Hand-over after the visit.

The customer is an integrator who builds lines of lathes and milling machines. He wants a six-axis robot arm that hangs upside down from a carriage and travels along a free-standing gantry. It loads the machines from above and keeps the aisle clear. Every unit goes to a different plant, about 30 a year. He supplies gripper, fence and control cabinet (400 V three-phase).

**Arm**
- 210 kg at the flange, gripper included, with its centre up to 240 mm ahead of the flange and 200 mm beside it.
- Reach 3,065 mm to the wrist centre. Machines stand on both sides, so it must turn right round.
- His grippers fit ISO 9409-1-125-6-M10.
- Repeatability ±0.1 mm, because it loads chucks.

**Travel and room**
- At least 5.4 m of travel at 1.5 m/s.
- Pallets: the flange, pointing straight down, must get to 0.5 m above the floor, 1.5 m to either side of the beam's centreline.
- Fork trucks cross underneath while the arm is parked at one end: 3.4 m clear.
- The lowest hall has 5.3 m of height. The gantry may take 9.5 × 2.8 m of floor.

**Site**
- Floors are up to 8 mm high or low from foot to foot, and the concrete may be pressed to 5 N/mm².
- Hall cranes lift 5 t, so no single lift may be heavier.
- Three shifts, coolant mist, some swarf.
- The cell is fenced and falls under ISO 10218. He asked for hard end stops on the arm's main axes.
- His fitters add their own hoses and valves to each arm.

**Cost**
He can live with a build cost of about 150,000 euros without the cabinet. Above that he goes back to two smaller robots on the floor.

Processes and suppliers are open.

---

**How high the beam can hang**

Two demands squeeze the beam's height. Trucks want 3.4 m under it, and the pallets want the arm low. I divide the arm into 330 mm from the vertical axis A1 to the shoulder, a 1,350 mm link arm, and a forearm of 1,420 mm that is offset 115 mm. Stretched, link and forearm span 2,775 mm from shoulder to wrist centre. With the flange pointing down at 500 mm, the wrist centre is at 715 mm. At 1.5 m from the centreline the shoulder may then be at most 715 + √(2,775² − 1,170²) = 3,230 mm up. I put the beam's underside at 3,875 mm, which brings the shoulder to 3,100 mm.

The beam passes between pairs of columns and hangs under two crosspieces. The whole gantry is then 4,775 mm high.

At full stretch the arm puts about 15 kNm on the beam, sideways or lengthways. Two rolled HEB 400 beams 800 mm apart would weigh 2.6 t, but they resist that twist only by bending, one up and one down. They give 1.4 mm each, which is 11 mm at a load 3.3 m out. A closed box of 930 × 480 mm in 12 and 16 mm plate weighs 2.7 t and twists 0.0001 rad at midspan, or 0.3 mm at the load. The box wins. The 1,840 kg that moves bends it by about 0.5 mm.

Columns and crosspieces are 350 mm square tube with 12 mm walls. Accelerating at 3 m/s² takes 5.5 kN. Even if the four columns stood as plain cantilevers, their heads would move 0.6 mm. Tube of 200 × 10 mm would let them sway almost 4 mm, and every placing move would wait for that to settle.

Each foot has four levelling screws on 130 mm pads and three anchors. The foot plate stands 10 mm above its pads, so it can come down 8 mm and has far more than that upward. The worst pad bears about 10 kN of weight and 25 kN more in a buffer crash, which is 2.7 N/mm² on the concrete.

**Driving 1.84 t along it**

A ball screw is out. At 63 mm diameter and 6.5 m length it whirls near 370 rpm, about 0.25 m/s with a 40 mm lead. A helical rack has no such limit. A 30-tooth pinion moves 300 mm per turn, so 1.5 m/s needs 3,000 rpm through a 10:1 gearbox. A 35 Nm motor then gives 6.9 kN after losses, above the 5.5 kN needed. Two size 45 rails with six blocks carry the carriage. The worst block sees about 15 kN at rest, with the arm stretched out diagonally.

The cost aim decides how the beam is made. Plates are laser-cut and welded, and only the 35 mm pads under rails and rack are milled afterwards, with a 5 mm shoulder to push rail and rack against. That gives straight seats without machining a whole 8.4 m flange. The gearbox slides 0.7 mm each way to set the backlash, and a felt pinion greases the rack through three shifts. A runaway carries ½ × 1,840 × 1.5² = 2.1 kJ. Shock absorbers of 3.7 kJ and 100 mm stroke take it at about 25 kN. A motor that still pushes with its 14 kN peak adds 1.4 kJ. The 3.5 kJ leave only 6 %, so the moving mass must be weighed before release.

**Holding 210 kg at full stretch**

With A2 at its upper limit, 14° below level, weight asks 12,290 Nm of the shoulder. The same 7.5 kW, 35 Nm motor as on the track, through 250:1, gives 7,000 Nm. I could fit a larger motor and reducer, or push back. A gas-loaded cylinder gives 36 kN on a 163 mm lever, or 5,870 Nm, and leaves 6,420 Nm. With it, one motor type serves track, A1, A2 and A3, which also serves the cost aim.

The cylinder does not help everywhere. With the link arm about 70° down and the forearm folded back level, it adds to the weight: 5,330 − 2,450 + 4,180 ≈ 7,060 Nm, just over the continuous rating. The peak of 17,500 Nm covers passing through. It can also hold still there. The gears' losses, which cut 35 × 250 = 8,750 Nm to 7,000 when the motor lifts, then help it, so it needs 7,060 ÷ 250 = 28 of its 35 Nm, and a reducer that stands doesn't wear.

A3 needs 5,330 of 5,800 Nm. A1 carries no weight. At full stretch load and arm have about 4,100 kg·m², of which the load makes 210 × 3.52² = 2,600. Its 12,250 Nm peak brings them to 105°/s in roughly 0.6 s. A1 turns ±185°, so a fixed stop won't do. A dog pushes a shoe along a rod until it meets a buffer. A2 and A3 have dogs with polyurethane buffers about 1° beyond their working range. Every motor has a spring brake.

**A wrist that folds back past its own neck**

Two 10 kg motors in the wrist would ask 20 × 9.81 × 1.68 = 330 Nm more of A3 than behind the elbow, and A3 has only 470 Nm to spare. They go on the forearm's rear face and drive through long shafts at up to 4,460 rpm. A steel tube would whirl at about 3,600 rpm. Carbon-fibre tube of 25 × 2 mm does so at about 6,800.

Payload asks 210 × 9.81 × 0.497 = 1,024 Nm of A5, about 1,050 with the wrist's own weight. The A5 reducer is rated 1,150 Nm and that of A4 1,250. A6 needs 412 of 500 Nm. The spur and mitre gears sit before the 59:1 and 119:1 reducers, which divide their play by those ratios.

A5 swings ±122.5°. The tool frame's corners then pass 62 mm from the forearm's axis, so the neck is about 110 mm thick.

**What is made how**

At 30 a year, sand patterns pay and metal moulds don't. Base, rotating column, link arm, wrist housing and one swing cheek are ductile iron. The forearm is A356, since iron at the same walls would weigh 2.6 times as much out beyond the elbow. All have draft, and stock on the machined faces. The small wrist housings and plates are turned or milled from 7075. Gears are hobbed in 16MnCr5 and case-hardened. Reducers, motors, mitre gears, rails, rack, cylinder and chain are bought.

Cables run in a tray behind the beam, then through a chain of 175 mm bend radius, eight times the thickest cable. The arm's harness runs down through the hollow A1, passes inside the link arm and arches over the elbow with slack. Its motor leads outside the castings lie in closed sleeves against coolant. Tapped pads on link arm and forearm take the fitters' hoses and valves.

**Putting it up**

The columns are levelled and anchored, the crosspieces go across, and the beam is lifted to them from below and bolted on from above. The carriage follows, then its drive. The arm arrives assembled and is carried in by its fork pockets. One round and one diamond pin place it on the carriage, and eight M24 bolts hold it. For service, an 8 mm pin through each of the seven joints restores the reference positions. Oil plugs are reachable from outside.

**Against the brief**

- Payload 210 kg: met, at full stretch and with the forearm folded back as above.
- Reach: met, 330 + 1,350 cos 14° + 1,425 = 3,065 mm. Full turn: met, ±185°; away from midspan a stretched arm must fold to pass the columns.
- Flange: met, ISO 9409-1-125-6-M10.
- Repeatability: to be tested. The beam's sag and twist repeat, but backlash and sway may not. Rack and pinion are drawn with 0.3 mm of play, which the gearbox's slide must take up first.
- Travel and speed: met, 6.0 m at 1.5 m/s.
- Pallets: met, 1.74 m to the side at 0.5 m height.
- Truck clearance: met, 3,795 mm under the buffer blocks; the cables come down beside the left portal.
- Hall height: met, 4,775 mm. Floor area: met, 8.44 × 2.53 m.
- Floor level: met, 10 mm down and more up. Concrete: not met yet, 2.7 N/mm² from the loads, and 4.7 with each anchor tightened to 25 kN, which is the limit here. A torque wrench's scatter of a quarter adds 0.5 and passes the 5 allowed, so the levelling pads must grow.
- Heaviest lift: met, the beam with rails at about 3.9 t. The whole is estimated at 9.6 t.
- Three shifts, mist and swarf: the arm's gears run in oil behind seals, the rack is open and greased; life to be tested. Mist can reach the resolver board through the hollow A1, so it needs a coating or a seal, not in the model yet.
- ISO 10218: the hard stops are there on A1 to A3, but too weak for full speed. A1 then carries ½ × 4,100 × 1.83² = 6.9 kJ; over its 20 mm buffer that is 340 kN, which bends the 40 mm dog. All three need more buffer stroke and dogs sized to match; conformity to be tested after that.
- Room for hoses and valves: met, two M10 threads on the link arm and six M8 on the forearm.
- Build cost: not costed; quotes must be held against the 150,000 euros before release. The shared motor, milled pads and sand patterns serve it.

The A4 bearing limits how briskly the arm may move. It sees 2,000 Nm of tilt at rest and would see an estimated 4,300 of its 4,400 Nm if A3 reached full speed in 0.3 s. I kept this bearing so that the wrist stays slim, but 2 % on an estimate is too little with 210 kg overhead. So the controller must work out the tilt from the load, the pose and the motion of all axes, and slow each move until it stays below 3,300 Nm, three quarters of the rating. That leaves 1,300 Nm for motion, and A3 alone takes at least 0.3 × 2,300 ÷ 1,300 = 0.53 s to full speed. If A1, A2 and A3 start together at full stretch, they take at least 1.6 s. The load then gains 5.8 m/s² upward and 4.0 sideways, which makes 2,000 ÷ 9.81 × √(15.6² + 4.0²) = 3,280 Nm. The cabinet is the customer's, so he gets the limit and the arm's masses to set in it. Whether it can do this is still to be asked of him.

Before release the bearing must be shown to bear a stop by the brakes. A3's buffers stop the arm within about 4°, where a ramp of 0.3 s takes 16°. That makes about 2,000 + 2,300 × 16 ÷ 4 = 11,200 Nm, far above the rating, so A3's longer buffers must also be soft enough for it, or A4 needs a stronger bearing. Then the bearing must be shown to keep hold of the load, and it is checked after such a crash.

design.py (build123d, millimetres) builds the pieces and their assembly, and ends with product, the parts list, where each made piece names the folder of its shop programs. Its other words: bodies: what moves as one, the first standing still; joins: how the copies of a body hold; joints: a tree, each at 0 in the pose drawn; stops: copies that meet at the end of a range; loops: pins that close a linkage; couples: gears, screws, belts and cables; followers: pushed along until they touch; order: each copy with the way it comes from, and how far; show: about six seconds of the product at work; stands: false if it is held, hung or bolted down; mounted: what a wall, door or bench holds; yearly: how many are made in a year; spec: the ratings, loads, sizes and flows of such a product; drives: what moves each axis; tools: tool points with their payload; harnesses: wires and cables with their ends, holds and runs, cut to length. Part 1 of 5:

FILE: design.py
"""Six-axis ceiling arm (210 kg, 3065 mm reach) on a rack-driven track under a four-column gantry."""
import math
from bisect import bisect
from collections import namedtuple
from functools import cache, partial
from itertools import accumulate

from build123d import *


# ---------------------------------------------------------------- axes and pose
SHOULDER_OUT, SHOULDER_UP, LINK, ELBOW_OFFSET, FOREARM, HAND = 330, 645, 1350, 115, 1420, 215
POSE = {"track": 1700, "A1": 14, "A2": -102, "A3": 117.5, "A4": 0, "A5": -105, "A6": 0}
LIMITS = {"track": (-3115, 2885), "A1": (-185, 185), "A2": (-140, -14), "A3": (-120, 168), "A4": (-350, 350), "A5": (-122.5, 122.5), "A6": (-350, 350)}
OVERRUN = 1  # A1 to A3 meet their buffers about this far past the controller's limits
# Mastering: a gauge pin passes through two reamed holes across each joint, with A2 at -90 and the other axes at 0.
GAUGE, A2_MASTERING = 8, -90

# ---------------------------------------------------------------- shop standards
PITCH = {3: 0.5, 4: 0.7, 5: 0.8, 6: 1, 8: 1.25, 10: 1.5, 12: 1.75, 16: 2, 20: 2.5, 24: 3}
CLEARANCE = {3: 3.4, 4: 4.5, 5: 5.5, 6: 6.6, 8: 9, 10: 11, 12: 13.5, 16: 17.5, 24: 26}
CAP_HEAD = {3: 5.5, 4: 7, 5: 8.5, 6: 10, 8: 13, 10: 16, 12: 18, 16: 24}  # ISO 4762
HEX_HEAD = {8: (13, 5.3, 6.8), 16: (24, 10, 14.8), 24: (36, 15, 21.5)}  # ISO 4017 and 4032: flats, head, nut
WASHER = (25, 44, 4)  # ISO 7089, M24
KEY = {12: (4, 2.5, 1.8), 14: (5, 3, 2.3), 25: (5, 3, 2.3), 32: (10, 5, 3.3), 40: (12, 5, 3.3)}  # DIN 6885: width, depth in shaft, in hub; the thin 25 tube takes the key of a 14 shaft
CIRCLIP = {10: (9.6, 1, 1.8), 12: (11.5, 1, 1.8), 17: (16.2, 1, 2.3), 35: (33, 1.5, 3.9), 21: (22, 1, 2.4), 28: (29.4, 1.2, 2.9)}  # DIN 471 and 472: groove, thickness, width
OIL_THREAD, TAPER_THREAD = (16, 1.5), (10, 1)  # DIN 908 and DIN 906
PILOT_PLAY, PRESS, SNUG, BEARING_FIT, GLUE_GAP, LEAD_IN, BACKLASH = 0.06, 0.04, 0.02, 0.01, 0.15, 0.5, 0.15
STOCK, DRAFT, TOOLING_HOLE, DRILL_POINT = 4, 2, 6.6, 118
SLOPE = math.tan(math.radians(DRAFT))
EDGE_BREAK = 0.3  # cut edges of plate and sheet are dressed by hand, before welding and painting
PIN_LAND, PIN_WAIST = 0.12, 0.7  # a diamond pin's head, in diameters; with a pilot's play it gives 0.2 each way toward the pilot

# ---------------------------------------------------------------- gantry
SPAN, PORTAL = 7500, 1600
TUBE, TUBE_CORNER = 350, 24
TUBE_WALL = 12
FOOT_Z, FOOT_T, FOOT_W, FOOT_OUT, FOOT_IN = 38, 30, 590, 465, 285
LEVEL_PAD_D, LEVEL_PAD_T, LEVEL_DIMPLE = 130, 28, 6
GUSSET_H, GUSSET_W, GUSSET_T, GUSSET_X = 1180, 270, 16, 142
JOINT_W, JOINT_T, HEAD_OUT, HEAD_IN, HANGER_L = 620, 35, 215, 290, 880
CROSS_L, CAP_T, LIFT_HOLE = 1970, 8, 45
COLUMN_HOLES_Z, CROSS_HOLES_Y, WEB_HOLES_X, WEB_HOLE = (1350, 3100), 505, 1210, 60
BEAM_L, BEAM_W, BEAM_H, BEAM_Z = 8440, 930, 480, 3875
WEB_T, SOLE_T, DIAPHRAGMS, DIAPHRAGM_PITCH = 12, 16, 8, 1070
BEAM_TOP = BEAM_Z + BEAM_H
COLUMN_Z = FOOT_Z + FOOT_T
COLUMN_L = BEAM_TOP - COLUMN_Z
INSIDE_W, INSIDE_H, INSIDE_L = BEAM_W - 2 * WEB_T, BEAM_H - WEB_T - SOLE_T, BEAM_L - 2 * WEB_T

# ---------------------------------------------------------------- track
PADS, PAD_L, PAD_T, RAIL_PAD_W, DRIVE_PAD_W, DATUM_H = 4, 2100, 35, 90, 140, 5  # seats and datum shoulders are milled after welding
RAIL_Y, RAIL_W, RAIL_H, RAIL_PITCH, GUIDE_H = 400, 45, 38, 105, 60  # ISO 12090 size 45
BLOCK_L, BLOCK_W, BLOCK_HOLES, BLOCKS_X = 171, 120, (80, 100), (-350, 30, 410)
RAIL_Z = BEAM_Z - PAD_T
RACK_L, RACK_SIDE, RACK_MODULE, RACK_PITCH, RACK_Y, RACKS = 1050, 29, 3, 10, -300, 8
RACK_HELIX = math.degrees(math.acos(math.pi * RACK_MODULE / RACK_PITCH))
PINION_TEETH, PINION_W, PINION_BORE, FELT_TEETH = 30, 27, 40, 18
PINION_R, FELT_R = (z * RACK_PITCH / 2 / math.pi for z in (PINION_TEETH, FELT_TEETH))
CARRIAGE_X, CARRIAGE_W, CARRIAGE_T = (-455, 685), 1040, 40
CARRIAGE_Z = RAIL_Z - GUIDE_H - CARRIAGE_T + DATUM_H
DRIVE_AT, FELT_AT, GEARBOX_L, GEARBOX_PILOT = (590, RACK_Y + PINION_R), (440, RACK_Y + FELT_R), 90, 130
MESH_TRAVEL, MESH_BLOCK, MESH_BLOCK_GAP, RETAINER = 0.7, (70, 20, 20), 10, (52, 6)  # the gearbox slides so far each way to set the backlash
GEARBOX_FLANGE = (176, 250, 16)
SIDE_PLATE = (760, 150, 10)
BUFFER_D, BUFFER_L, BUFFER_STROKE, BUFFER_STUD, BUFFER_Z, BUFFER_GAP = 64, 330, 100, (20, 30), 38, 10  # 1840 kg at 1.5 m/s: 2.1 kJ, 25 kN
BUFFER_BLOCK, STRIKER = (80, 120, 80), (50, 120, 70)
TRAY_L, TRAY_W, TRAY_BACK, TRAY_LIP, TRAY_T, TRAYS, TRAY_START = 2250, 125, 100, 50, 3, 3, -3200
TRAY_Z = BEAM_Z + 20
CHAIN_W, CHAIN_H, CHAIN_R, CHAIN_LINK, CHAIN_START, CHAIN_END, CHAIN_BEND = 96, 56, 175, 90, 400, 520, 2900
CHAIN_Y, CHAIN_Z = BEAM_W / 2 + 67, TRAY_Z + TRAY_T + CHAIN_H / 2
TRACK_BUNDLE, TRACK_CLIP = 39, 40  # the track's cables together, and the clips that hold them
DROP_X, DROP_Z, DROP_OUT, DROP_SCREW_Z = -3440, BEAM_Z - 75, 110, 150

# ---------------------------------------------------------------- base and A1, upright: x forward, z away from the carriage
BASE_SQUARE, BASE_R, BASE_FLANGE, BASE_TOP, BASE_WALL, BASE_CONE = 754, 425, 36, 275, 16, (325, 266)
FORK_Y, FORK_Z, FORK_W, FORK_H, FORK_L, FORK_WALL = 350, 195, 220, 120, 440, 13
BOX_X, BOX_W, BOX_H, BOX_Z, BOX_RIM, PANEL_T = -420, 300, 220, 150, 24, 4
BASE_BOLT_PAIRS, BASE_DOWEL_X = ((660, 400), (530, 570)), 345
BRIDGE_W, BRIDGE_Z = 40, (12, 32)
A1_CASE, A1_FLANGE, A1_CARRIER, A1_Z = 450, 520, 410, (262, 305, 390, 404)  # underside, flange, case top, carrier top
A1_MODULE, A1_TEETH, A1_GEAR_Z, A1_GEAR_W, A1_REDUCTION = 2.5, (27, 93), 377, 24, 61
A1_MOTOR_X = -A1_MODULE * sum(A1_TEETH) / 2
WELL_D, WELL_TUBE, WELL_Z = 100, (101.6, 91.6), (250, 440)
DECK_R, DECK_Z, DECK_TOP = 238, 393, 452
PEDESTAL_FLOOR = 462
A1_SEAL, A1_PINION_BORE, A1_PINION_CORE, A1_PILOT_DEPTH = 390, 78, 66, 5  # the pinion's bore stays 6 inside the O-ring
# A1 turns more than once round, so its dog pushes a shoe along a rod until that meets a buffer.
STOP_R, STOP_SEAT_Z, STOP_DOG, STOP_DOG_Z, STOP_ROD_D, STOP_ROD_Z = 305, 258, (40, 80), 351, 35, 60
STOP_W, STOP_H, STOP_FLOOR, STOP_CHEEK, STOP_SHOE, STOP_RING = 60, 90, 30, 25, (50, 85), (55, 20)
STOP_TRAVEL = round(STOP_R * math.sin(math.radians(LIMITS["A1"][1] + OVERRUN - 180)) + (STOP_DOG[0] + STOP_SHOE[0]) / 2)
STOP_L = STOP_SHOE[0] + 2 * (STOP_TRAVEL + STOP_RING[1] + STOP_CHEEK)

# ---------------------------------------------------------------- shoulder, link arm and balancer
DRUM_R, DRUM_W, DRUM_WALL, A2_MOTOR_Y = 205, 135, 22, 45
Reducer = namedtuple("Reducer", "carrier case flange case_circle case_screws carrier_circle carrier_screws")
A2_GEAR, A2_FACE, A2_HUB, A2_SPIGOT, A2_REDUCTION = Reducer(310, 340, 395, 368, 24, 272, 16), 6, -110, -140, 250
A3_GEAR, A3_FACE, A3_HUB, A3_SPIGOT, A3_REDUCTION = Reducer(250, 272, 325, 299, 20, 164, 14), -184, -118, -98, 220
SUN_MODULE, SUN_TEETH, SUN_W, SUN_HUB, SUN_START, SUN_ENDS = 2, 17, 22, (52, 40), 35, {"A2": 185, "A3": 190}
A2_FLANGE_T, A3_FLANGE_T, A3_TAIL = 35, 26, -42
# A dog is a piece of ring under some of a reducer's case screws, with a buffer on each end that meets a cast lug.
Dog = namedtuple("Dog", "inside outside angle thickness screws grip buffer_r buffer_z")
A2_DOG, A3_DOG = Dog(172, 206, 64, 45, (-2, -1, 0, 1), 45, 189, 14), Dog(138, 215, 46, 25, (0, 1, 2), 12, 200, 12.5)
BUMPER_D, BUMPER_H, BUMPER_STUD, A2_LUG, A3_LUG = 25, 15, (8, 10), (173, 204, 24, 58), (168, 220, 36)
# Pedestal and balancer bracket: place along, two sides, near and far face, fullness, parting.
PEDESTAL = [(425, -45, 225, -95, 175, 3, 0), (470, -30, 290, -80, 160, 3, 0), (540, 15, 380, -55, 138, 3.5, 0), (640, 80, 400, -30, 122, 4, 0), (760, 168, 380, -16, 112, 4, 0)]
BRACKET = [(-520, 548, 632, -150, 24), (-440, 515, 670, -165, 26), (-350, 470, 665, -170, 32), (-290, 420, 575, -170, 70),
           (-245, 398, 550, -170, 112), (-170, 398, 515, -165, 130), (-95, 398, 446, -150, 130)]  # the root reaches round the A1 motor and carries the balancer's thrust into the deck
ROOT_POCKET, ROOT_POCKET_Y = [(-300, 455, 8), (-230, 435, 12), (-230, 505, 12), (-282, 525, 12)], -115  # keeps the root's walls even
# Link arm: place along, front and rear edge, inner and outer face.
LINK_ROWS = [(-10, -245, 225, -120, -335), (90, -245, 200, -120, -335), (250, -182, 152, -126, -333), (560, -130, 150, -146, -326), (1080, -112, 140, -174, -314), (1260, -150, 156, -178, -310), (LINK, -162, 162, -178, -310)]
LINK_PARTING, LINK_FACET, LINK_EDGE, HUB_R = -200, 26, 14, 208
LINK_WALL, ELBOW_FLOOR = 16, -210
LINK_WEB_X, LINK_WEB_Z, LINK_WEB_T, LINK_WEB_R = (10, 320), 60, 13, 5  # a web ties the outer wall to the hub at the open end
TEARDROP_R, TEARDROP_TIP = 102, 175
LINK_PANEL_X, LINK_PANEL_Z, LINK_PANEL_H = (160, 1050), (15, 95), 3
BALANCER_Y, BALANCER_FOOT, BALANCER_PIN, PIN_D, EYE_R, EYE_W = -240, (-490, 590), (15, 163), 35, 38, 40
BARREL_D, BARREL, ROD_D, ACCUMULATOR = 104, (55, 500), 40, (100, 130, 400, 115)
PIN_CAP_D, PIN_CAP_T, PIN_FACE, PIN_END, FOOT_FACE, FOOT_PIN_END = 72, 6, -336, -180, -218, -140

# ---------------------------------------------------------------- forearm: place along, under and upper edge, both sides, fullness, parting
ARM_REAR, ARM_FRONT, ARM_BORE = -155, 935, 190
ARM_ROWS = [(ARM_REAR - 10, 28, 234, -145, 145, 5, 0), (0, 0, 238, -138, 138, 4, 0), (200, -18, 241, -127, 127, 2.8, 0), (400, -10, 240, -124, 124, 2.1, 0), (800, -6, 236, -121, 121, 2, 0), (ARM_FRONT + STOCK, -4, 234, -118, 118, 2, 0)]
ARM_WALL, ARM_END_WALL, ELBOW_R, A3_MOTOR_Y, ELBOW_CUP, ELBOW_W = 12, 24, 166, 25, 244, 136
ARM_PADS, ARM_PAD_W, ARM_PAD_Z, ARM_LUG = ((-90, 50), (285, 50), (670, 100)), 50, 256, (235, -138, ELBOW_OFFSET)
HATCH_X, HATCH_Z, HATCH_Y, HATCH_D, HATCH_COVER, GROMMET_X, GROMMET_D = 610, 105, 126, 100, 140, 440, 32

# ---------------------------------------------------------------- wrist, from its centre
WRIST_D, PLATE_T, HOUSING_T, GEAR_ROOM = 234, 40, 55, 38
WRIST_MODULE, WRIST_TEETH, WRIST_GEAR_W, SHAFT_ANGLE, WRIST_REDUCTION, A6_REDUCTION = 2, (18, 60), 15, 30, 59, 119
SHAFT_CIRCLE = WRIST_MODULE * sum(WRIST_TEETH)
A4_GEAR, A4_L = Reducer(176, 220, 220, 200, 12, 146, 12), 70
A5_GEAR, A5_L, A5_GRIP = Reducer(148, 190, 190, 170, 8, 120, 8), 80, 62
A5_CARRIER_BORE, A6_CARRIER_BORE = 32, 22  # an anvil backs each input shaft through these while its mitre gear is pressed on; the swing cheek and a cap close them
PLATE_X = ARM_FRONT - FOREARM
HOUSING_X = PLATE_X + PLATE_T
A4_X = HOUSING_X + HOUSING_T - 3
NECK_X = A4_X + A4_L
NECK_D, NECK_BORE, HEAD_R, HEAD_Y, HEAD_ROOM, A5_Y, CAP_D = 110, 80, 100, (-68, 56), 130, 50, 62
TUBE_BEARING_X, A5_TUBE, A6_SHAFT_D = -76, (28, 25, 16), 14
WHEEL_X = {"A5": HOUSING_X + 2, "A4": HOUSING_X + 20}
# The connecting shafts run at up to 4460 rpm. Steel would whirl there; carbon fibre of 150 GPa does at 6800, with both ends free to tilt.
CONNECTING_D, CONNECTING_WALL, SHAFT_TUBE_L = 25, 2, 950
JOURNAL_D, TAIL_D, TAIL_L, END_COLLAR, BOND_L, SLEEVE_D, SLEEVE_Z = 17, 14, 28, 4, 40, 30, (-32, -2)
SPLINE, SPLINE_L, SPLINE_PLAY, SPLINE_NECK = (0.5, 26), 21, 0.02, (11.5, 15)  # slides in the motor's hollow shaft; the neck lets the hob run out
Mitre = namedtuple("Mitre", "module teeth face hub back bore")
LARGE_MITRE, SMALL_MITRE = Mitre(2.5, 30, 14, 44, 64, 25), Mitre(2, 18, 8, 24, 28, 12)
SIDE_TEETH, SIDE_GEAR_W, CROSS_BEARINGS, IDLER_LIFT = (20, 44), 12, (50, 78), 3
CROSS_SEAT, PINION_SEAT, TUBE_SEAT, TRUNNION_SEAT = (d - SNUG for d in (28, 35, 47, 58))  # press fits for bearings 6001, 6003, 6005 and 6809
THIN_SEAT = 21 - BEARING_FIT  # lighter, for the thin ring of a 6801 in steel
CROSS_SEAL, PINION_SEAL, MOTOR_SEAL = (16, 24, 4), (17, 35, 7), (28, 42, 7)
CROSS_X = WRIST_MODULE * sum(SIDE_TEETH)
SWING_X, SWING_HALF, SWING_Y = (104, 150), (48, 86), (-86, A5_Y + A5_L - 3)
CHEEK_R, CHEEK_NOSE, CHEEK_T, GEAR_PLATE_T, COVER_T = 104, (135, 56, 30), 26, 12, 32
A6_CASE, A6_CARRIER, A6_PILOT, FLANGE_T = 170, 130, 72, 16
FLANGE_D, FLANGE_CIRCLE, FLANGE_PILOT = 160, 125, 80  # ISO 9409-1-125-6-M10

Motor = namedtuple("Motor", "side length pilot circle screw shaft reach way socket")
LARGE_MOTOR = Motor(180, 300, 114.3, 200, 12, 32, 75, "+X", 40)
WRIST_MOTOR = Motor(130, 205, 110, 145, 8, 17, 98, "+Z", 23)
A6_MOTOR = Motor(100, 200, 95, 115, 6, 15, 18, "-Z", 23)
BOARD, BOARD_HOLES, BOARD_Z, BOARD_LIFT = (200, 80, 2), (190, 70), 188, 12
BRACKET_W, BRACKET_T, BRACKET_FOOT, EARTH_COLLAR = 36, 4, 52, 20


# ================================================================ features
ON_FLOOR = (Align.CENTER, Align.CENTER, Align.MIN)
WAYS = {"+X": (1, 0, 0), "-X": (-1, 0, 0), "+Y": (0, 1, 0), "-Y": (0, -1, 0), "+Z": (0, 0, 1), "-Z": (0, 0, -1)}
# Holes start at their points on a face that looks along way. kind: "tap" or "ream"; a blind one ends in the drill's point.
# Reamed holes have a lead-in, and a fine thread has its pitch.
Holes = namedtuple("Holes", "way points d depth kind blind pitch", defaults=(None, False, None))
# A milled round floor at each point, with a wall of that height; bore is what is already open in its middle, boss what stays there.
# A seat or boss that fits has a lead-in at its mouth, that high above the floor.
Seat = namedtuple("Seat", "way points d height bore boss mouth", defaults=(0, 0, 0))
# A groove down to d in a shaft or bore whose diameter is land, from each point along way.
Groove = namedtuple("Groove", "way points d width land")
# A milled oblong floor, length along the way named by along.
Flat = namedtuple("Flat", "way points along length width height corner")


def facing(way, at=(0, 0, 0)):
    """A way is one of the six names, or a radial direction."""
    return Plane(origin=at, z_dir=WAYS.get(way, way), x_dir=(0, 0, 1) if way not in WAYS else (0, 1, 0) if "X" in way else (1, 0, 0))


def polar(r, angle):
    return r * math.cos(math.radians(angle)), r * math.sin(math.radians(angle))


def radial(angle):
    return (*polar(1, angle), 0)


def spread(axis, centre, offsets):
    """Points about a centre, in the plane across that axis."""
    x, y, z = centre
    return [{"X": (x, y + u, z + v), "Y": (x + u, y, z + v), "Z": (x + u, y + v, z)}[axis] for u, v in offsets]


def ring(axis, centre, d, count, start=0.0, skip=()):
    return spread(axis, centre, [polar(d / 2, (k + start) * 360 / count) for k in range(count) if k not in skip])


def corners(u, v):
    return [(a * u / 2, b * v / 2) for a in (-1, 1) for b in (-1, 1)]


def row(count, pitch):
    return [(k - (count - 1) / 2) * pitch for k in range(count)]


def shifted(points, way, by):
    return [tuple(Vector(p) + Vector(WAYS.get(way, way)) * by) for p in points]


def opposite(way):
    return {"+": "-", "-": "+"}[way[0]] + way[1]


def passing(tapped, grip):
    """Clearance holes in the piece that lies on these tapped holes."""
    return Holes(tapped.way, shifted(tapped.points, tapped.way, grip), CLEARANCE[tapped.d], grip)


def sunk(tapped, grip, height):
    """Counterbores over such holes."""
    return Seat(tapped.way, shifted(tapped.points, tapped.way, grip), CAP_HEAD[tapped.d] + 2, height)


def fit(way, points, d, height, bore=0):
    """A seat with a lead-in, for a bearing, seal or spigot."""
    return Seat(way, points, d, height, bore, mouth=height)


def dowel_holes(way, d, *points):
    return Holes(way, list(points), d, d + 4, "ream", True)


def opposed(holes):
    """The same holes in the piece across the joint."""
    return holes._replace(way=opposite(holes.way))


def gauge_hole(way, point, through=0):
    return Holes(way, [point], GAUGE, through or GAUGE, "ream", not through)


def circlip_groove(d, way, point):
    groove, thickness, _ = CIRCLIP[d]
    return Groove(way, [point], groove, thickness + 0.1, d)


def pitch_of(holes):
    return holes.pitch or PITCH.get(holes.d, 0)


def drill_size(holes):
    return {"tap": round(holes.d - pitch_of(holes) + 0.01, 1), "ream": holes.d - 0.3, None: holes.d}[holes.kind]


def drill_depth(holes):
    """To the end of the full diameter."""
    return holes.depth + (2 * pitch_of(holes) if holes.kind == "tap" else 0)


def point_length(d):
    return d / 2 / math.tan(math.radians(DRILL_POINT / 2))


def turned(profile, on=Plane.XY):
    """A solid of revolution from (radius, height) corners; a third number rounds that corner."""
    return on * Solid.revolve(Plane.XZ * outline(profile), 360, Axis.Z)


def outline(points):
    face = Face(Wire.make_polygon([(p[0], p[1], 0) for p in points]))
    for p in points:
        if len(p) > 2:
            face = face.fillet_2d(p[2], [min(face.vertices(), key=lambda v: math.hypot(v.X - p[0], v.Y - p[1]))])
    return face


def rod(d, z0, z1, on=Plane.XY):
    return Solid.make_cylinder(d / 2, abs(z1 - z0), on.offset(min(z0, z1)))


def spigot(d, z0, z1, on=Plane.XY):
    return turned(stepped((d - PILOT_PLAY, z0, z1)), on)


def block(x0, x1, y0, y1, z0, z1):
    return Solid.make_box(x1 - x0, y1 - y0, z1 - z0, Plane((x0, y0, z0)))


def prism(points, z0, z1, on=Plane.XY):
    return on * Solid.extrude(Pos(0, 0, z0) * outline(points), (0, 0, z1 - z0))


def oblong(w, h, r, x=0, y=0):
    return [(x + a * w / 2, y + b * h / 2, r) for a, b in ((-1, -1), (1, -1), (1, 1), (-1, 1))]


def sector(inside, outside, angle):
    """A piece of ring, from the x axis through that angle; its arcs run out straight for the last degree."""
    arc = lambda r: [(r / math.cos(math.radians(1)), 0), (*polar(r / math.cos(math.radians(angle / 2 - 1)), angle / 2), r), polar(r / math.cos(math.radians(1)), angle)]
    return [arc(inside)[0], *arc(outside), *arc(inside)[:0:-1]]


def drafted(w, h, r, length, on):
    """An oblong boss of that size at its tip, which grows by the draft toward the plane."""
    grow = length * SLOPE
    return Solid.make_loft([on * outline(oblong(w + 2 * grow, h + 2 * grow, r + grow)).outer_wire(), on.offset(length) * outline(oblong(w, h, r)).outer_wire()], True)


def remove(*solids):
    add(list(solids), mode=Mode.SUBTRACT)


def machine(*features):
    """Cuts holes, seats and flats from the part that is being built."""
    cutters = []
    for f in features:
        if isinstance(f, Flat):
            places = [Plane(origin=p, z_dir=WAYS[f.way], x_dir=WAYS[f.along]) for p in f.points]
            cutters += [prism(oblong(f.length, f.width, min(f.corner, f.width / 2 - 0.001)), 0, f.height, on) for on in places]
            continue
        if isinstance(f, Groove):
            clear = f.land / 2 + math.copysign(0.1, f.land - f.d)
            profile = [(f.d / 2, 0), (clear, 0), (clear, f.width), (f.d / 2, f.width)]
        elif isinstance(f, Seat):
            wall = lambda r, lead: [(r, 0), (r, f.mouth - LEAD_IN), (r + lead, f.mouth)] + [(r + lead, f.height)] * (f.height > f.mouth) if f.mouth and lead else [(r, 0), (r, f.height)]
            profile = wall(f.d / 2, 0 if f.boss else LEAD_IN) + wall(f.boss / 2, -LEAD_IN if f.boss else 0)[::-1]
        else:
            r, deep = drill_size(f) / 2, drill_depth(f)
            mouth = [(f.d / 2 + LEAD_IN, 0), (f.d / 2, -LEAD_IN)] if f.kind == "ream" else [(f.d / 2, 0)]
            tip = [(r, -f.depth)] * bool(f.kind) + [(r, -deep)] * (f.kind == "tap") + [(0, -deep - point_length(2 * r))]
            profile = [(0, 0), *mouth, (f.d / 2, -f.depth), *(tip if f.blind else [(0, -f.depth)])]
        cutter = turned(profile)
        cutters += [facing(f.way, p) * cutter for p in f.points]
    if cutters:
        remove(*cutters)


def threads(*patterns):
    return [{"male": False, "d": h.d, "pitch": pitch_of(h), "from": p, "to": q} for h in patterns if isinstance(h, Holes) and h.kind == "tap" for p, q in zip(h.points, shifted(h.points, h.way, -h.depth))]


def keyed_bore(d, z0, z1, tight=0):
    width, _, deep = KEY[d]
    remove(rod(d - tight, z0, z1), block(0, d / 2 + deep, -width / 2, width / 2, z0, z1))


def fitted_key(d, z0, z1):
    width, _, deep = KEY[d]
    add(block(d / 2 - 2, d / 2 + deep - 0.3, -width / 2, width / 2, z0, z1))


def key_seat(d, length, *heights):
    width, deep, _ = KEY[d]
    return Flat("+X", [(d / 2 - deep, 0, z) for z in heights], "+Z", length, width, deep, width / 2)


def stepped(*steps, bore=0):
    """The half section of a shaft from (diameter, from, to) steps, with a lead-in at both ends and at each high shoulder."""
    points, sizes = [], [0, *(d for d, _, _ in steps), 0]
    for before, (d, start, end), after in zip(sizes, steps, sizes[2:]):
        points += [(d / 2 - LEAD_IN, start), (d / 2, start + LEAD_IN)] if d - before > 2.8 else [(d / 2, start)]
        points += [(d / 2, end - LEAD_IN), (d / 2 - LEAD_IN, end)] if d - after > 2.8 else [(d / 2, end)]
    z0, z1 = steps[0][1], steps[-1][2]
    inside = [(bore / 2 + LEAD_IN, z1), (bore / 2, z1 - LEAD_IN), (bore / 2, z0 + LEAD_IN), (bore / 2 + LEAD_IN, z0)] if bore else [(0, z1), (0, z0)]
    return points + inside


# ================================================================ sculpted bodies
def even(rows, count=16):
    """Rows at even steps, on curves that pass through the given ones and never overshoot them."""
    steps = [b[0] - a[0] for a, b in zip(rows, rows[1:])]
    rates = [[(v - u) / h for u, v in zip(a, b)] for a, b, h in zip(rows, rows[1:], steps)]
    slopes = [rates[0], *([2 * p * q / (p + q) if p * q > 0 else 0 for p, q in zip(a, b)] for a, b in zip(rates, rates[1:])), rates[-1]]
    out = []
    for i in range(count):
        s, k = i * sum(steps) / (count - 1), 0
        while k < len(steps) - 1 and s > steps[k]:
            s, k = s - steps[k], k + 1
        t, h = s / steps[k], steps[k]
        out.append([(1 + 2 * t) * (1 - t) ** 2 * a + t * (1 - t) ** 2 * h * p + t * t * (3 - 2 * t) * b + t * t * (t - 1) * h * q for a, b, p, q in zip(rows[k], rows[k + 1], slopes[k], slopes[k + 1])])
    return out


def oval_section(x, y0, y1, z0, z1, n, mid):
    """The outline across X: n is 2 for an ellipse and 6 for nearly a square; both halves lean in from mid by the draft."""
    y, half, edges = (y0 + y1) / 2, (y1 - y0) / 2, []
    for high in (z1 - mid, z0 - mid):
        lean = SLOPE * abs(high)
        turns = [k * math.pi / 400 for k in range(401)]
        rise = [abs(math.sin(t)) ** (2 / n) if 0 < k < 400 else 0 for k, t in enumerate(turns)]
        fine = [(x, y + (half - lean * r) * math.copysign(abs(math.cos(t)) ** (2 / n), math.cos(t)), mid + high * r) for t, r in zip(turns, rise)]
        run = [0, *accumulate(math.dist(a, b) for a, b in zip(fine, fine[1:]))]
        spots = [(bisect(run, s := run[-1] * k / 12) - 1, s) for k in range(1, 12)]
        points = [Vector(fine[0]), *(Vector(fine[i]) + (Vector(fine[i + 1]) - Vector(fine[i])) * ((s - run[i]) / (run[i + 1] - run[i])) for i, s in spots), Vector(fine[-1])]
        ways = [Vector(0, -lean, way * high).normalized() * (run[-1] / 12) for way in (1, -1)]
        edges.append(Edge.make_spline(points, ways, parameters=list(range(13)), scale=False))
    return Wire(edges)


def oval_body(rows, on, wall=0):
    return Solid.make_loft([on * oval_section(x, y0 + wall, y1 - wall, z0 + wall, z1 - wall, n, mid) for x, y0, y1, z0, z1, n, mid in even(rows)])


def faceted_section(x, z0, z1, far, near, parting, facets, edge):
    """A six-sided outline across X, widest at the parting, with four rounded edges."""
    a, b = facets
    return Plane.YZ.offset(x) * outline([(parting, z0), (far, z0 + a, edge), (far, z1 - a, edge), (parting, z1), (near, z1 - b, edge), (near, z0 + b, edge)])


# ================================================================ teeth
def flank(module, teeth, helix=0.0, backlash=BACKLASH, count=5):
    """(radius, half the tooth's angle) from root to tip of a 20 degree involute."""
    lean = math.cos(math.radians(helix))
    r, pressure = module * teeth / 2 / lean, math.atan(math.tan(math.radians(20)) / lean)
    base, root = r * math.cos(pressure), r - 1.25 * module
    involute = lambda a: math.tan(a) - a
    start = max(base, root)
    radii = [start + (r + module - start) * (k / (count - 1)) ** 1.5 for k in range(count)]
    points = [(q, math.degrees(math.pi / 2 / teeth - backlash / 2 / r + involute(pressure) - involute(math.acos(base / q)))) for q in radii]
    return [(root, points[0][1])] * (root < base - 0.01) + points


def gear_face(module, teeth, helix=0.0, backlash=BACKLASH):
    side, edges = flank(module, teeth, helix, backlash), []
    for k in range(teeth):
        at = k * 360 / teeth
        up, down = ([polar(r, at + s * a) for r, a in side] for s in (-1, 1))
        for points in (up, down):
            edges += [Edge.make_spline([Vector(p) for p in points[-5:]])] + [Edge.make_line(*points[:2])] * (len(points) > 5)
        edges += [Edge.make_three_point_arc(up[-1], polar(side[-1][0], at), down[-1]), Edge.make_line(down[0], polar(side[0][0], at + 360 / teeth - side[0][1]))]
    return Face(Wire(edges))


def spur(module, teeth, z0, z1, backlash=BACKLASH):
    return Solid.extrude(Pos(0, 0, z0) * gear_face(module, teeth, backlash=backlash), (0, 0, z1 - z0))


def helical(teeth, width):
    """A wheel for the rack, about its middle plane."""
    twist = 360 * width * math.tan(math.radians(RACK_HELIX)) / (teeth * RACK_PITCH)
    face = Pos(0, 0, -width / 2) * Rot(0, 0, -twist / 2) * gear_face(RACK_MODULE, teeth, RACK_HELIX)
    return Solid.extrude_linear_with_rotation(face, (0, 0, -width / 2), (0, 0, width), twist)


def meshed(first, first_teeth, second, second_teeth, touch):
    """The second wheel's place, turned so that its gap meets the first wheel's tooth at the point where they touch."""
    phases, tangents = [], []
    for place, teeth in ((first, first_teeth), (second, second_teeth)):
        plane = Plane(place)
        local = plane.to_local_coords(touch)
        phases.append(math.atan2(local.Y, local.X) * teeth / 2 / math.pi)
        tangents.append(plane.z_dir.cross(touch - plane.origin))
    sense = math.copysign(1, tangents[0].dot(tangents[1]))
    return second * Rot(0, 0, (phases[1] - sense * phases[0] + 0.5) % 1 * 360 / second_teeth)


# ================================================================ end stops of A2 and A3
def dog_start(dog, gear):
    """The angle of the dog's first end face, from x toward z of the link that carries it."""
    return (sum(dog.screws) / len(dog.screws) + 0.5) * 360 / gear.case_screws - dog.angle / 2


def dog_sweep(dog, gear, axis):
    """The two angles on the other link that its buffers reach."""
    past = OVERRUN + math.degrees(BUMPER_H / dog.buffer_r)
    return dog_start(dog, gear) - LIMITS[axis][1] - past, dog_start(dog, gear) + dog.angle - LIMITS[axis][0] + past


def stop_lug(inside, outside, start, angle, centre, height):
    def section(lift):
        inset = lift * SLOPE
        turn = math.degrees(inset / inside)
        arcs = [[polar(r, start + a) for a in (turn, angle / 2, angle - turn)] for r in (inside + inset, outside - inset)]
        return facing("-Y", centre).offset(math.copysign(lift, -height)) * Wire([*(Edge.make_three_point_arc(*arc) for arc in arcs), *(Edge.make_line(arcs[0][k], arcs[1][k]) for k in (0, 2))])

    return Solid.make_loft([section(0), section(abs(height))], True)


# ================================================================ base
BASE_BOLTS = [(*p, 0) for p in corners(*BASE_BOLT_PAIRS[0]) + corners(*BASE_BOLT_PAIRS[1])]
BASE_DOWELS = Holes("-Z", [(x, 0, 0) for x in (-BASE_DOWEL_X, BASE_DOWEL_X)], 20, 22, "ream", True)
A1_CASE_TAPS = Holes("+Z", ring("Z", (0, 0, BASE_TOP), 486, 20, 0.5), 16, 28, "tap", True)
PANEL_TAPS = Holes("-X", spread("X", (BOX_X, 0, BOX_Z), corners(BOX_W - BOX_RIM, 130) + corners(120, BOX_H - BOX_RIM)), 6, 14, "tap", True)
A1_CASE_DOWEL = dowel_holes("+Z", 10, (0, 243, BASE_TOP))
STOP_SCREWS = row(4, 56)
STOP_TAPS = Holes("+Z", [(-STOP_R, y, STOP_SEAT_Z) for y in STOP_SCREWS], 16, STOP_SEAT_Z - BOX_Z - BOX_H / 2 + BOX_RIM, "tap")
BRIDGE_TAPS = Holes("+Z", [(0, y, BRIDGE_Z[1]) for y in (17, 37)], 6, BRIDGE_Z[1] - BRIDGE_Z[0], "tap")
BASE_TOOLING = [Holes("+Z", [(0, y, BRIDGE_Z[1]) for y in (-170, -110, 110, 170)], TOOLING_HOLE, BRIDGE_Z[1] - BRIDGE_Z[0])]
BASE_CUTS = [Seat("-Z", [(0, 0, 0)], 2 * BASE_R + 10, 14, 590), Seat("+Z", [(0, 0, BASE_TOP)], 2 * BASE_CONE[1] + 8, 12, 410),
             fit("+Z", [(0, 0, A1_Z[0] - 1)], A1_CASE, BASE_TOP - A1_Z[0] + 1, 410), Seat("+Z", shifted(BASE_BOLTS, "+Z", BASE_FLANGE), 50, 16),
             Flat("+Z", [(-STOP_R, 0, STOP_SEAT_Z)], "+X", STOP_W + 4, BOX_W + 30, 8, 10), STOP_TAPS, A1_CASE_DOWEL,
             Holes("+Z", shifted(BASE_BOLTS, "+Z", BASE_FLANGE), CLEARANCE[24], BASE_FLANGE), BASE_DOWELS, A1_CASE_TAPS, PANEL_TAPS, BRIDGE_TAPS]


def ridged(half, z0, z1, slope, on):
    """A slab whose two faces fall away from the parting to z0 and z1 at its edges."""
    rise = half * slope
    return prism([(-half, z0), (0, z0 - rise), (half, z0), (half, z1), (0, z1 + rise), (-half, z1)], -600, 600, on)


def base_flange(underside):
    half = BASE_SQUARE / 2
    with BuildPart() as flange:
        add(rod(2 * BASE_R, underside, 60))
        add(ridged(half, -40, BASE_FLANGE + 2, 0.02, Plane.XZ), mode=Mode.INTERSECT)
        add(ridged(half + 1, -half + 8, half - 8, 0.02, Plane.XY), mode=Mode.INTERSECT)
    return flange.part


@cache
def base_skin():
    half, (low, high) = BASE_SQUARE / 2, BASE_CONE
    with BuildPart() as skin:
        add(turned([(0, 10), (low + 22, 10), (low + 22, 30), (low, 52, 20), (high, BASE_TOP - 45, 60), (high, BASE_TOP + 20), (0, BASE_TOP + 20)]))
        add(ridged(half, 0, BASE_TOP - 1, 0.018, Plane.XZ), mode=Mode.INTERSECT)
        add(base_flange(-STOCK))
        for way in ("+X", "-X"):
            add([drafted(FORK_W, FORK_H, 18, FORK_L / 2, facing(way, (0, y, FORK_Z))) for y in (-FORK_Y, FORK_Y)])
        add(drafted(BOX_W, BOX_H, 20, 190, facing("-X", (BOX_X + 190, 0, BOX_Z))))
        add(drafted(BOX_W + 380 * SLOPE, BOX_H + 380 * SLOPE, 20 + 190 * SLOPE, 50, facing("-X", (BOX_X + 240, 0, BOX_Z))))
    return skin.part


@cache
def base_rooms():
    """The inside with the connector box, and the two fork pockets."""
    low, high = (r - BASE_WALL for r in BASE_CONE)
    pockets = lambda wall: [prism(oblong(FORK_W - 2 * wall, FORK_H - 2 * wall, 20 - wall, y, FORK_Z), -FORK_L / 2 - 1, FORK_L / 2 + 1, Plane.YZ) for y in (-FORK_Y, FORK_Y)]
    with BuildPart() as room:
        add(turned([(0, -20), (low - 4, -20), (low - 4, 62, 30), (high + 4, BASE_TOP - 58, 10), (212, BASE_TOP - 44, 6), (212, BASE_TOP + 20), (0, BASE_TOP + 20)]))
        add(prism(oblong(BOX_W - 2 * BOX_RIM, BOX_H - 2 * BOX_RIM, 12, 0, BOX_Z), BOX_X - 1, -150, Plane.YZ))
        remove(*pockets(0), prism(oblong(BRIDGE_W, BRIDGE_Z[1] - BRIDGE_Z[0], 2, 0, sum(BRIDGE_Z) / 2), -400, 400, Plane.XZ))
    return [room.part, *pockets(FORK_WALL)]


def make_base():
    with BuildPart() as part:
        add(base_skin())
        remove(*base_rooms())
        machine(*BASE_TOOLING, *BASE_CUTS)
    return part.part


# ================================================================ rotating column
def motor_taps(motor, way, centre, depth, blind=True):
    return Holes(way, ring(way[1], centre, motor.circle, 4, 0.5), motor.screw, depth, "tap", blind)


def oil_port(way, depth, *points, thread=OIL_THREAD):
    return Holes(way, list(points), thread[0], depth, "tap", thread == TAPER_THREAD, thread[1])


def shoulder(y):
    return (SHOULDER_OUT, y, SHOULDER_UP)


def balancer_foot(y):
    return (BALANCER_FOOT[0], y, BALANCER_FOOT[1])


A1_MOTOR_AT = (A1_MOTOR_X, 0, DECK_TOP)
A1_CARRIER_TAPS = Holes("-Z", ring("Z", (0, 0, A1_Z[3]), 360, 16, 0.5, skip=(7, 8)), 16, 26, "tap", True)
A1_MOTOR_TAPS = motor_taps(LARGE_MOTOR, "+Z", A1_MOTOR_AT, 22)
A2_MOTOR_TAPS = motor_taps(LARGE_MOTOR, "+Y", shoulder(A2_MOTOR_Y), 22)
A2_CARRIER_TAPS = Holes("+Y", ring("Y", shoulder(A2_FACE), A2_GEAR.carrier_circle, A2_GEAR.carrier_screws, 0.5), 16, 28, "tap", True)
LUG_TAP = Holes("-Y", [(27, -6, 692)], 6, 14, "tap", True)
DECK_CLIP_TAP = Holes("+Z", [(-50, -175, DECK_TOP - 8)], 6, 14, "tap", True)
RIM_CLIP_TAP = Holes("-Y", [(0, -DECK_R - 42, 418)], 6, 14, "tap", True)  # its lug is wide enough to stand on in the mill
A1_OIL_TAP = oil_port("+Z", DECK_TOP - 4 - A1_Z[3], (0, -110, DECK_TOP - 4))  # the drain
A1_FILL_TAP = oil_port("+X", 14, (A1_FLANGE / 2 - 1, 0, (BASE_TOP + A1_Z[1]) / 2))  # filler, vent and level of the hanging gear
A1_CARRIER_DOWEL = dowel_holes("-Z", 10, (180, 0, A1_Z[3]))
A2_CARRIER_DOWEL = dowel_holes("-Y", 10, (SHOULDER_OUT + A2_GEAR.carrier_circle / 2, A2_FACE, SHOULDER_UP))
A1_GAUGE, A2_GAUGE_R, A2_GAUGE_ANGLE = polar(216, 102), (A2_GEAR.carrier + A2_GEAR.case) / 4, 160
COLUMN_TOOLING = [Holes("+Z", spread("Z", (0, 0, DECK_TOP), [polar(222, a) for a in (65, 90, 115, 140, 280, 300, 320)]), TOOLING_HOLE, 62),
                  Holes("+Y", spread("Y", shoulder(A2_MOTOR_Y + STOCK), [polar(168, a) for a in range(-60, 141, 20)]), TOOLING_HOLE, 52)]
DECK_FOOT = Seat("+Y", [(0, DECK_R - 5, 420)], 110, 6)
COLUMN_CUTS = [Seat("-Z", [(0, 0, A1_Z[3] - A1_PILOT_DEPTH)], A1_CARRIER + 16, 7, A1_CARRIER - 12), Seat("-Z", [(0, 0, A1_Z[3])], A1_CARRIER, 12, 80, mouth=A1_PILOT_DEPTH),
               fit("-Z", [(0, 0, DECK_TOP - 12)], WELL_D, DECK_TOP - 12 - A1_Z[3], 80), Seat("+Z", [A1_MOTOR_AT], 240, 14, A1_PINION_CORE - 8),
               fit("+Z", [(A1_MOTOR_X, 0, DECK_TOP - A1_PILOT_DEPTH)], LARGE_MOTOR.pilot, A1_PILOT_DEPTH, A1_PINION_CORE - 8),
               Seat("-Z", [(A1_MOTOR_X, 0, DECK_TOP - 4)], A1_PINION_BORE, DECK_TOP - 4 - A1_Z[3], A1_PINION_CORE - 8),
               Seat("-Z", [(STOP_R, 0, DECK_Z + 4)], 52, 4), fit("-Z", [(STOP_R, 0, STOP_DOG_Z + STOP_DOG[1])], STOP_DOG[0] - PRESS, STOP_DOG_Z + STOP_DOG[1] - DECK_Z - 4),
               Seat("-Y", LUG_TAP.points, 50, STOCK + 1), Seat("+Z", DECK_CLIP_TAP.points, 90, 20), Seat("+Z", A1_OIL_TAP.points, 32, 14),
               Seat("+Z", [(SHOULDER_OUT, 50, SHOULDER_UP + DRUM_R - 4)], 156, 5), DECK_FOOT,  # feet to stand on in the mill
               Seat("-Y", [shoulder(A2_FACE)], A2_GEAR.carrier, A2_FACE + 1, 96, mouth=A2_FACE), Seat("-Y", [balancer_foot(FOOT_FACE)], 96, STOCK + 1), Seat("-Y", RIM_CLIP_TAP.points, 120, STOCK + 1),
               Seat("+Y", [shoulder(A2_MOTOR_Y)], 304, STOCK + 1, 96), fit("+Y", [shoulder(A2_FACE - 1)], LARGE_MOTOR.pilot, A2_MOTOR_Y - A2_FACE + 1, 96),
               A1_CARRIER_TAPS, A1_MOTOR_TAPS, A2_MOTOR_TAPS, passing(A2_CARRIER_TAPS, A2_MOTOR_Y - A2_FACE), LUG_TAP, DECK_CLIP_TAP, RIM_CLIP_TAP, A1_OIL_TAP,
               A1_CARRIER_DOWEL, A2_CARRIER_DOWEL, gauge_hole("+Z", (*A1_GAUGE, DECK_TOP - 7), DECK_TOP - 7 - DECK_Z),
               gauge_hole("+Y", spread("Y", shoulder(A2_MOTOR_Y + STOCK), [polar(A2_GAUGE_R, A2_GAUGE_ANGLE)])[0], A2_MOTOR_Y + STOCK),
               Holes("-Y", [balancer_foot(FOOT_FACE)], PIN_D, FOOT_PIN_END - FOOT_FACE + 2, "ream", True)]


def boss(d, length, on, edge=3):
    """A round boss of that diameter at its tip, which grows by the draft toward the plane."""
    return turned([(0, 0), (d / 2 + length * SLOPE, 0), (d / 2, length, edge), (0, length)], on)


@cache
def column_skin():
    bracket = [faceted_section(x, z0, z1, far, near, 0, (far * 0.06, -near * 0.04), 8).outer_wire() for x, z0, z1, near, far in even(BRACKET, 12)]
    channel = [(-445, 545, 12), (-350, 508, 30), (-300, 490, 10), (-355, 636, 25), (-445, 640, 12)]
    with BuildPart() as skin:
        add(turned([(0, DECK_Z - 5), (DECK_R, DECK_Z - 5), (DECK_R, DECK_TOP - 12, 12), (150, DECK_TOP + 3), (0, DECK_TOP + 14)]))
        add(ridged(DECK_R + 1, DECK_Z + 5, 600, 0.02, Plane.YZ), mode=Mode.INTERSECT)
        add(rod(236, DECK_Z, 480, Plane((A1_MOTOR_X, 0, 0))) & ridged(120, A1_Z[3] + 3, DECK_TOP + 3, SLOPE, Plane.YZ))
        add(oval_body(PEDESTAL, Plane(origin=(0, 0, 0), x_dir=(0, 0, 1), z_dir=(0, 1, 0))))
        add(Solid.make_loft(bracket))
        remove(Solid.extrude_taper(Plane.XZ.offset(180) * outline(channel), (0, 176, 0), DRAFT))
        remove(Solid.extrude_taper(Plane.XZ.offset(180) * outline(ROOT_POCKET), (0, 180 + ROOT_POCKET_Y, 0), DRAFT))
        add(boss(80, STOCK - FOOT_FACE, facing("-Y", balancer_foot(0))))
        add(boss(80 + 2 * (STOCK - FOOT_FACE - 30) * SLOPE, 30, facing("+Y", balancer_foot(0)), 10))
        add(drafted(110, 36, 4, 66, facing("-Y", shifted(RIM_CLIP_TAP.points, "+Y", 66 - STOCK)[0])))
        add(turned([(0, 0), (DRUM_R, 0), (DRUM_R - 10, DRUM_W, 8), (0, DRUM_W)], facing("+Y", shoulder(0))))
        add([drafted(140 - 2 * length * SLOPE, 40 - 2 * length * SLOPE, 16 - length * SLOPE, length, facing(way, (82, 0, LUG_TAP.points[0][2]))) for way, length in (("-Y", 6 + STOCK), ("+Y", 18))])
        add(drafted(104, 28, 3, 100, facing("+Y", (SHOULDER_OUT, 0, SHOULDER_UP + DRUM_R - 16.5))))
        cup = DRUM_R - 8 - DRUM_WALL
        remove(turned([(0, A2_MOTOR_Y + STOCK), (cup + 4, A2_MOTOR_Y + STOCK, 5), (cup + 10, 220), (0, 220)], facing("+Y", shoulder(0))))
        remove(turned([(0, 0), (HUB_R + 6, 0), (HUB_R + 14, 240), (0, 240)], facing("-Y", shoulder(0))))  # room for the A2 gear and the link arm's hub
        remove(turned([(0, -1), (50, -1), (53, 60), (0, 60)], facing("+Y", shoulder(0))))
        (inside, outside, angle, height), (low, high) = A2_LUG, dog_sweep(A2_DOG, A2_GEAR, "A2")
        add([stop_lug(inside, outside, start, angle, shoulder(0), -height) for start in (low - angle, high)])
        add([drafted(130, 42, 8, 36, facing(way, (STOP_R - 25, 0, DECK_Z + 23))) for way in ("-Y", "+Y")])  # for the A1 dog
    return skin.part


@cache
def column_rooms():
    """The cable well with the hollow of the pedestal, the way for the A1 motor, and the hollow of the balancer's boss."""
    with BuildPart() as well:
        add(prism([(15, PEDESTAL_FLOOR, 8), (190, PEDESTAL_FLOOR, 8), (120, 560, 20), (105, 620, 6)], -105, 30, Plane.XZ))
        remove(rod(2 * HUB_R + 56, -200, 200, facing("+Y", shoulder(0))))
        add(rod(WELL_D - 10, DECK_Z - 10, 660))
    return [well.part, turned([(0, DECK_Z - 10), (A1_PINION_CORE / 2, DECK_Z - 10), (A1_PINION_CORE / 2, DECK_TOP + STOCK), (122, DECK_TOP + STOCK), (122, 660), (0, 660)], Plane((A1_MOTOR_X, 0, 0))),
            turned([(0, FOOT_FACE - STOCK), (14, FOOT_FACE - STOCK), (14, FOOT_PIN_END + 10), (22, FOOT_PIN_END + 20), (22, 30), (0, 30)], facing("+Y", balancer_foot(0)))]


def make_rotating_column():
    with BuildPart() as part:
        add(column_skin())
        remove(*column_rooms())
        machine(*COLUMN_TOOLING, *COLUMN_CUTS)
    return part.part


# ================================================================ link arm: x from A2 to A3, z to the rear
def balancer_pin(y):
    return (BALANCER_PIN[0], y, BALANCER_PIN[1])


A2_CASE_TAPS = Holes("+Y", ring("Y", (0, A2_HUB, 0), A2_GEAR.case_circle, A2_GEAR.case_screws, 0.5), 12, 24, "tap", True)
A3_CARRIER_TAPS = Holes("-Y", ring("Y", (LINK, A3_FACE, 0), A3_GEAR.carrier_circle, A3_GEAR.carrier_screws, 0.5), 16, 28, "tap", True)
PIN_CAP_TAPS = Holes("-Y", ring("Y", balancer_pin(PIN_FACE), 54, 4, 0.5), 6, 12, "tap", True)
ELBOW_BRACKET_TAPS = Holes("-Y", [(LINK - 8, ELBOW_FLOOR, z) for z in (15, 35)], 6, 12, "tap", True)
LINK_CLIPS = [(240, -310, -45), (1080, -292, 38)]  # pads inside the outer wall
LINK_CLIP_GRIP = 18
A2_OIL_TAP = oil_port("-Y", 32, *[(-95, LINK_PARTING - 2, z) for z in (-90, 90)])
A2_CASE_DOWEL, A3_CARRIER_DOWEL = dowel_holes("+Y", 10, (-186, A2_HUB, 0)), dowel_holes("+Y", 10, (LINK + 50, A3_FACE, 0))
A3_GAUGE_X = -(A3_GEAR.carrier + A3_GEAR.case) / 4
DRESS_TAPS = Holes("-Y", [(x, -321, -10) for x in (565, 725)], 10, 16, "tap")  # for the holder of a tool's hoses
LINK_TOOLING = [Holes("-Y", shifted(A2_OIL_TAP.points, "-Y", 2) + [(LINK - 146, LINK_PARTING, z) for z in (-10, 10)], TOOLING_HOLE, 34)]

LINK_CUTS = [Seat("+Y", [(0, A2_HUB, 0)], 2 * HUB_R + 6, STOCK + 1, 320), fit("+Y", [(0, A2_SPIGOT - 2, 0)], A2_GEAR.case, A2_HUB - A2_SPIGOT + 2, 316),
             Seat("+Y", [(LINK, A3_FACE, 0)], A3_GEAR.carrier, 8, mouth=LINK_ROWS[-1][3] - A3_FACE), Seat("-Y", [(LINK, ELBOW_FLOOR, 0)], 194, STOCK + 1), Seat("-Y", [balancer_pin(PIN_FACE)], 90, STOCK + 1),
             Seat("-Y", shifted(LINK_CLIPS, "-Y", LINK_CLIP_GRIP), 14, 8), Seat("-Y", A2_OIL_TAP.points, 36, 3, boss=13), Seat("-Y", DRESS_TAPS.points, 24, 7), DRESS_TAPS,
             A2_CASE_DOWEL, A3_CARRIER_DOWEL, gauge_hole("+Y", (LINK + A3_GAUGE_X, LINK_ROWS[-1][3] + 1, 0), 37),
             A2_CASE_TAPS, passing(A3_CARRIER_TAPS, A3_FACE - ELBOW_FLOOR), PIN_CAP_TAPS, ELBOW_BRACKET_TAPS, oil_port("-Y", 34, *LINK_TOOLING[0].points[:2]), Holes("-Y", shifted(LINK_CLIPS, "-Y", LINK_CLIP_GRIP), CLEARANCE[6], LINK_CLIP_GRIP),
             Holes("-Y", [balancer_pin(PIN_FACE)], PIN_D, PIN_END - PIN_FACE + 2, "ream", True)]


def link_body(wall=0):
    """The faceted beam with its round end; with a wall, the room inside it."""
    rows = even(LINK_ROWS, 20)
    rows[0][0] -= bool(wall)
    inner_facet, edge = (3, 4) if wall else (5, LINK_EDGE)
    faces = [faceted_section(x, z0 + wall, z1 - wall, far - wall, near + wall, LINK_PARTING - wall, (inner_facet, LINK_FACET - wall / 4), edge) for x, z0, z1, far, near in rows]
    half = faces[-1] & block(LINK - 1, LINK + 1, -400, 0, 0, 400)
    return Solid.make_loft([f.outer_wire() for f in faces]) + Solid.revolve(half.faces()[0], 180, Axis((LINK, 0, 0), (0, 1, 0)))


def link_panel():
    """The raised strip along the outer face."""
    (z0, z1), stations = LINK_PANEL_Z, [(row[0], row[-1]) for row in even(LINK_ROWS, 32) if LINK_PANEL_X[0] < row[0] < LINK_PANEL_X[1]]
    lean = lambda x: (sum(LINK_PANEL_X) / 2 - x) / 100
    return Solid.make_loft([Wire.make_polygon([(x, y + 3, z0), (x, y + 3, z1), (x + lean(x), y - LINK_PANEL_H, z1 - 6), (x + lean(x), y - LINK_PANEL_H, z0 + 6)]) for x, y in stations])


def link_hub():
    top = A2_HUB + STOCK
    return turned([(0, top), (HUB_R - 4, top), (HUB_R, LINK_PARTING), (HUB_R - 8, LINK_PARTING - 4), (0, LINK_PARTING - 4)], facing("+Y"))


@cache
def link_skin():
    seat = A2_GEAR.case / 2 - STOCK
    with BuildPart() as skin:
        add(link_body())
        add([link_hub(), link_panel()])
        low, high = dog_sweep(A3_DOG, A3_GEAR, "A3")
        add(stop_lug(*A3_LUG[:2], high, 360 + low - high, (LINK, A3_FACE, 0), A3_LUG[2]))
        add(boss(80, LINK_PARTING - PIN_FACE + STOCK, facing("-Y", balancer_pin(LINK_PARTING)), 2))
        remove(turned([(0, -100), (seat, -100), (seat - 4, -176, 16), (0, -176)], facing("+Y")))  # the A2 gear's oil room
        add(boss(48, 20, facing("+Y", balancer_pin(PIN_END))))
    return skin.part


def teardrop(y, grow=0):
    r = TEARDROP_R + grow
    touch = polar(r, 180 - math.degrees(math.acos(TEARDROP_R / TEARDROP_TIP)))
    tip, other = (-TEARDROP_TIP * r / TEARDROP_R, 0), (touch[0], -touch[1])
    face = Face(Wire([Edge.make_line(tip, touch), Edge.make_three_point_arc(touch, (r, 0), other), Edge.make_line(other, tip)]))
    return facing("-Y", (LINK, y, 0)) * face.fillet_2d(16 + grow, [face.vertices().sort_by(Axis.X)[0]]).outer_wire()


@cache
def link_rooms():
    with BuildPart() as room:
        add(link_body(LINK_WALL))
        remove(link_hub(), turned([(0, 150), (135, 150), (122, STOCK - ELBOW_FLOOR, 8), (0, STOCK - ELBOW_FLOOR)], facing("-Y", (LINK, 0, 0))))
        remove(*[rod(76, y0, y1, facing("+Y", balancer_pin(0))) for y0, y1 in ((-340, BALANCER_Y - EYE_W / 2 - 2), (BALANCER_Y + EYE_W / 2 + 2, -190))])
        remove(*[rod(24, 0, 20, facing("-Y", p)) for p in LINK_CLIPS])
        remove(prism(oblong(LINK_WEB_X[1] - LINK_WEB_X[0], LINK_WEB_T, LINK_WEB_R, sum(LINK_WEB_X) / 2, LINK_WEB_Z), 0, -PIN_FACE, Plane.XZ))
        fillet(room.edges(Select.NEW).filter_by_position(Axis.Y, PIN_FACE, LINK_PARTING - 3), LINK_WEB_R)
        add(Solid.make_loft([teardrop(-270), teardrop(-320, 2)], True))
        add(prism([(-45, -22), (145, -22, 10), (145, 22, 10), (-45, 22)], BALANCER_PIN[1] - 50, 230, Plane((0, BALANCER_Y, 0))))  # the balancer's rod swings here
    return [room.part]


def make_link_arm():
    with BuildPart() as part:
        add(link_skin())
        remove(*link_rooms())
        machine(*LINK_TOOLING, *LINK_CUTS)
    return part.part


# ================================================================ forearm: x from A3 toward the wrist
ARM_PLANE = Plane(origin=(0, 0, 0), x_dir=(1, 0, 0), z_dir=(0, -1, 0))
SHAFTS = {"A4": polar(SHAFT_CIRCLE / 2, 180 - SHAFT_ANGLE), "A5": polar(SHAFT_CIRCLE / 2, SHAFT_ANGLE)}
WRIST_MOTORS_AT = dict(zip(SHAFTS, spread("X", (ARM_REAR, 0, ELBOW_OFFSET), SHAFTS.values())))
WRIST_MOTOR_TAPS = {axis: motor_taps(WRIST_MOTOR, "-X", at, 16) for axis, at in WRIST_MOTORS_AT.items()}
A3_CASE_TAPS = Holes("-Y", ring("Y", (0, A3_HUB, 0), A3_GEAR.case_circle, A3_GEAR.case_screws, 0.5), 12, 32, "tap", True)  # the screws enter 2.4 d
A3_MOTOR_TAPS = motor_taps(LARGE_MOTOR, "+Y", (0, A3_MOTOR_Y, 0), 22)
A3_OIL_TAP = oil_port("+Y", A3_MOTOR_Y, (-104, A3_MOTOR_Y, 0), (0, A3_MOTOR_Y, -104))
A3_CASE_DOWEL = dowel_holes("-Y", 10, (0, A3_HUB, -151))
ARM_PAD_TAPS = Holes("+Z", [(x + u, 0, ARM_PAD_Z + 1) for x, length in ARM_PADS for u in row(2, length - 26)], 8, 16, "tap", True)  # for valves and hose holders
WRIST_TAPS = Holes("+X", ring("X", (ARM_FRONT, 0, ELBOW_OFFSET), 211, 12, 0.5), 10, 31, "tap", True)
HATCH_TAPS = Holes("+Y", ring("Y", (HATCH_X, HATCH_Y, HATCH_Z), 122, 4, 0.5), 6, 12, "tap", True)
NEAR_CLIP_TAP = Holes("-Y", [(375, -128, 100)], 6, 12, "tap", True)
FAR_CLIP_TAPS = Holes("+Y", [(270, 130, 120), (-70, 146, 185)], 6, 12, "tap", True)
GROMMET_AT = (GROMMET_X, HATCH_Y, 90)
ARM_REAR_TOOLING = [(ARM_REAR - 11, 0, z) for z in (146, 166, 186)]
ARM_TOOLING = [*[Holes(way, shifted([(x, 0, z) for x, z in ((-40, 181), (215, 70), (215, 155))], way, 150), TOOLING_HOLE, 70) for way in ("-Y", "+Y")],
               Holes("-X", ARM_REAR_TOOLING, 16, 17, None, True), Holes("-X", ARM_REAR_TOOLING, TOOLING_HOLE, 40)]
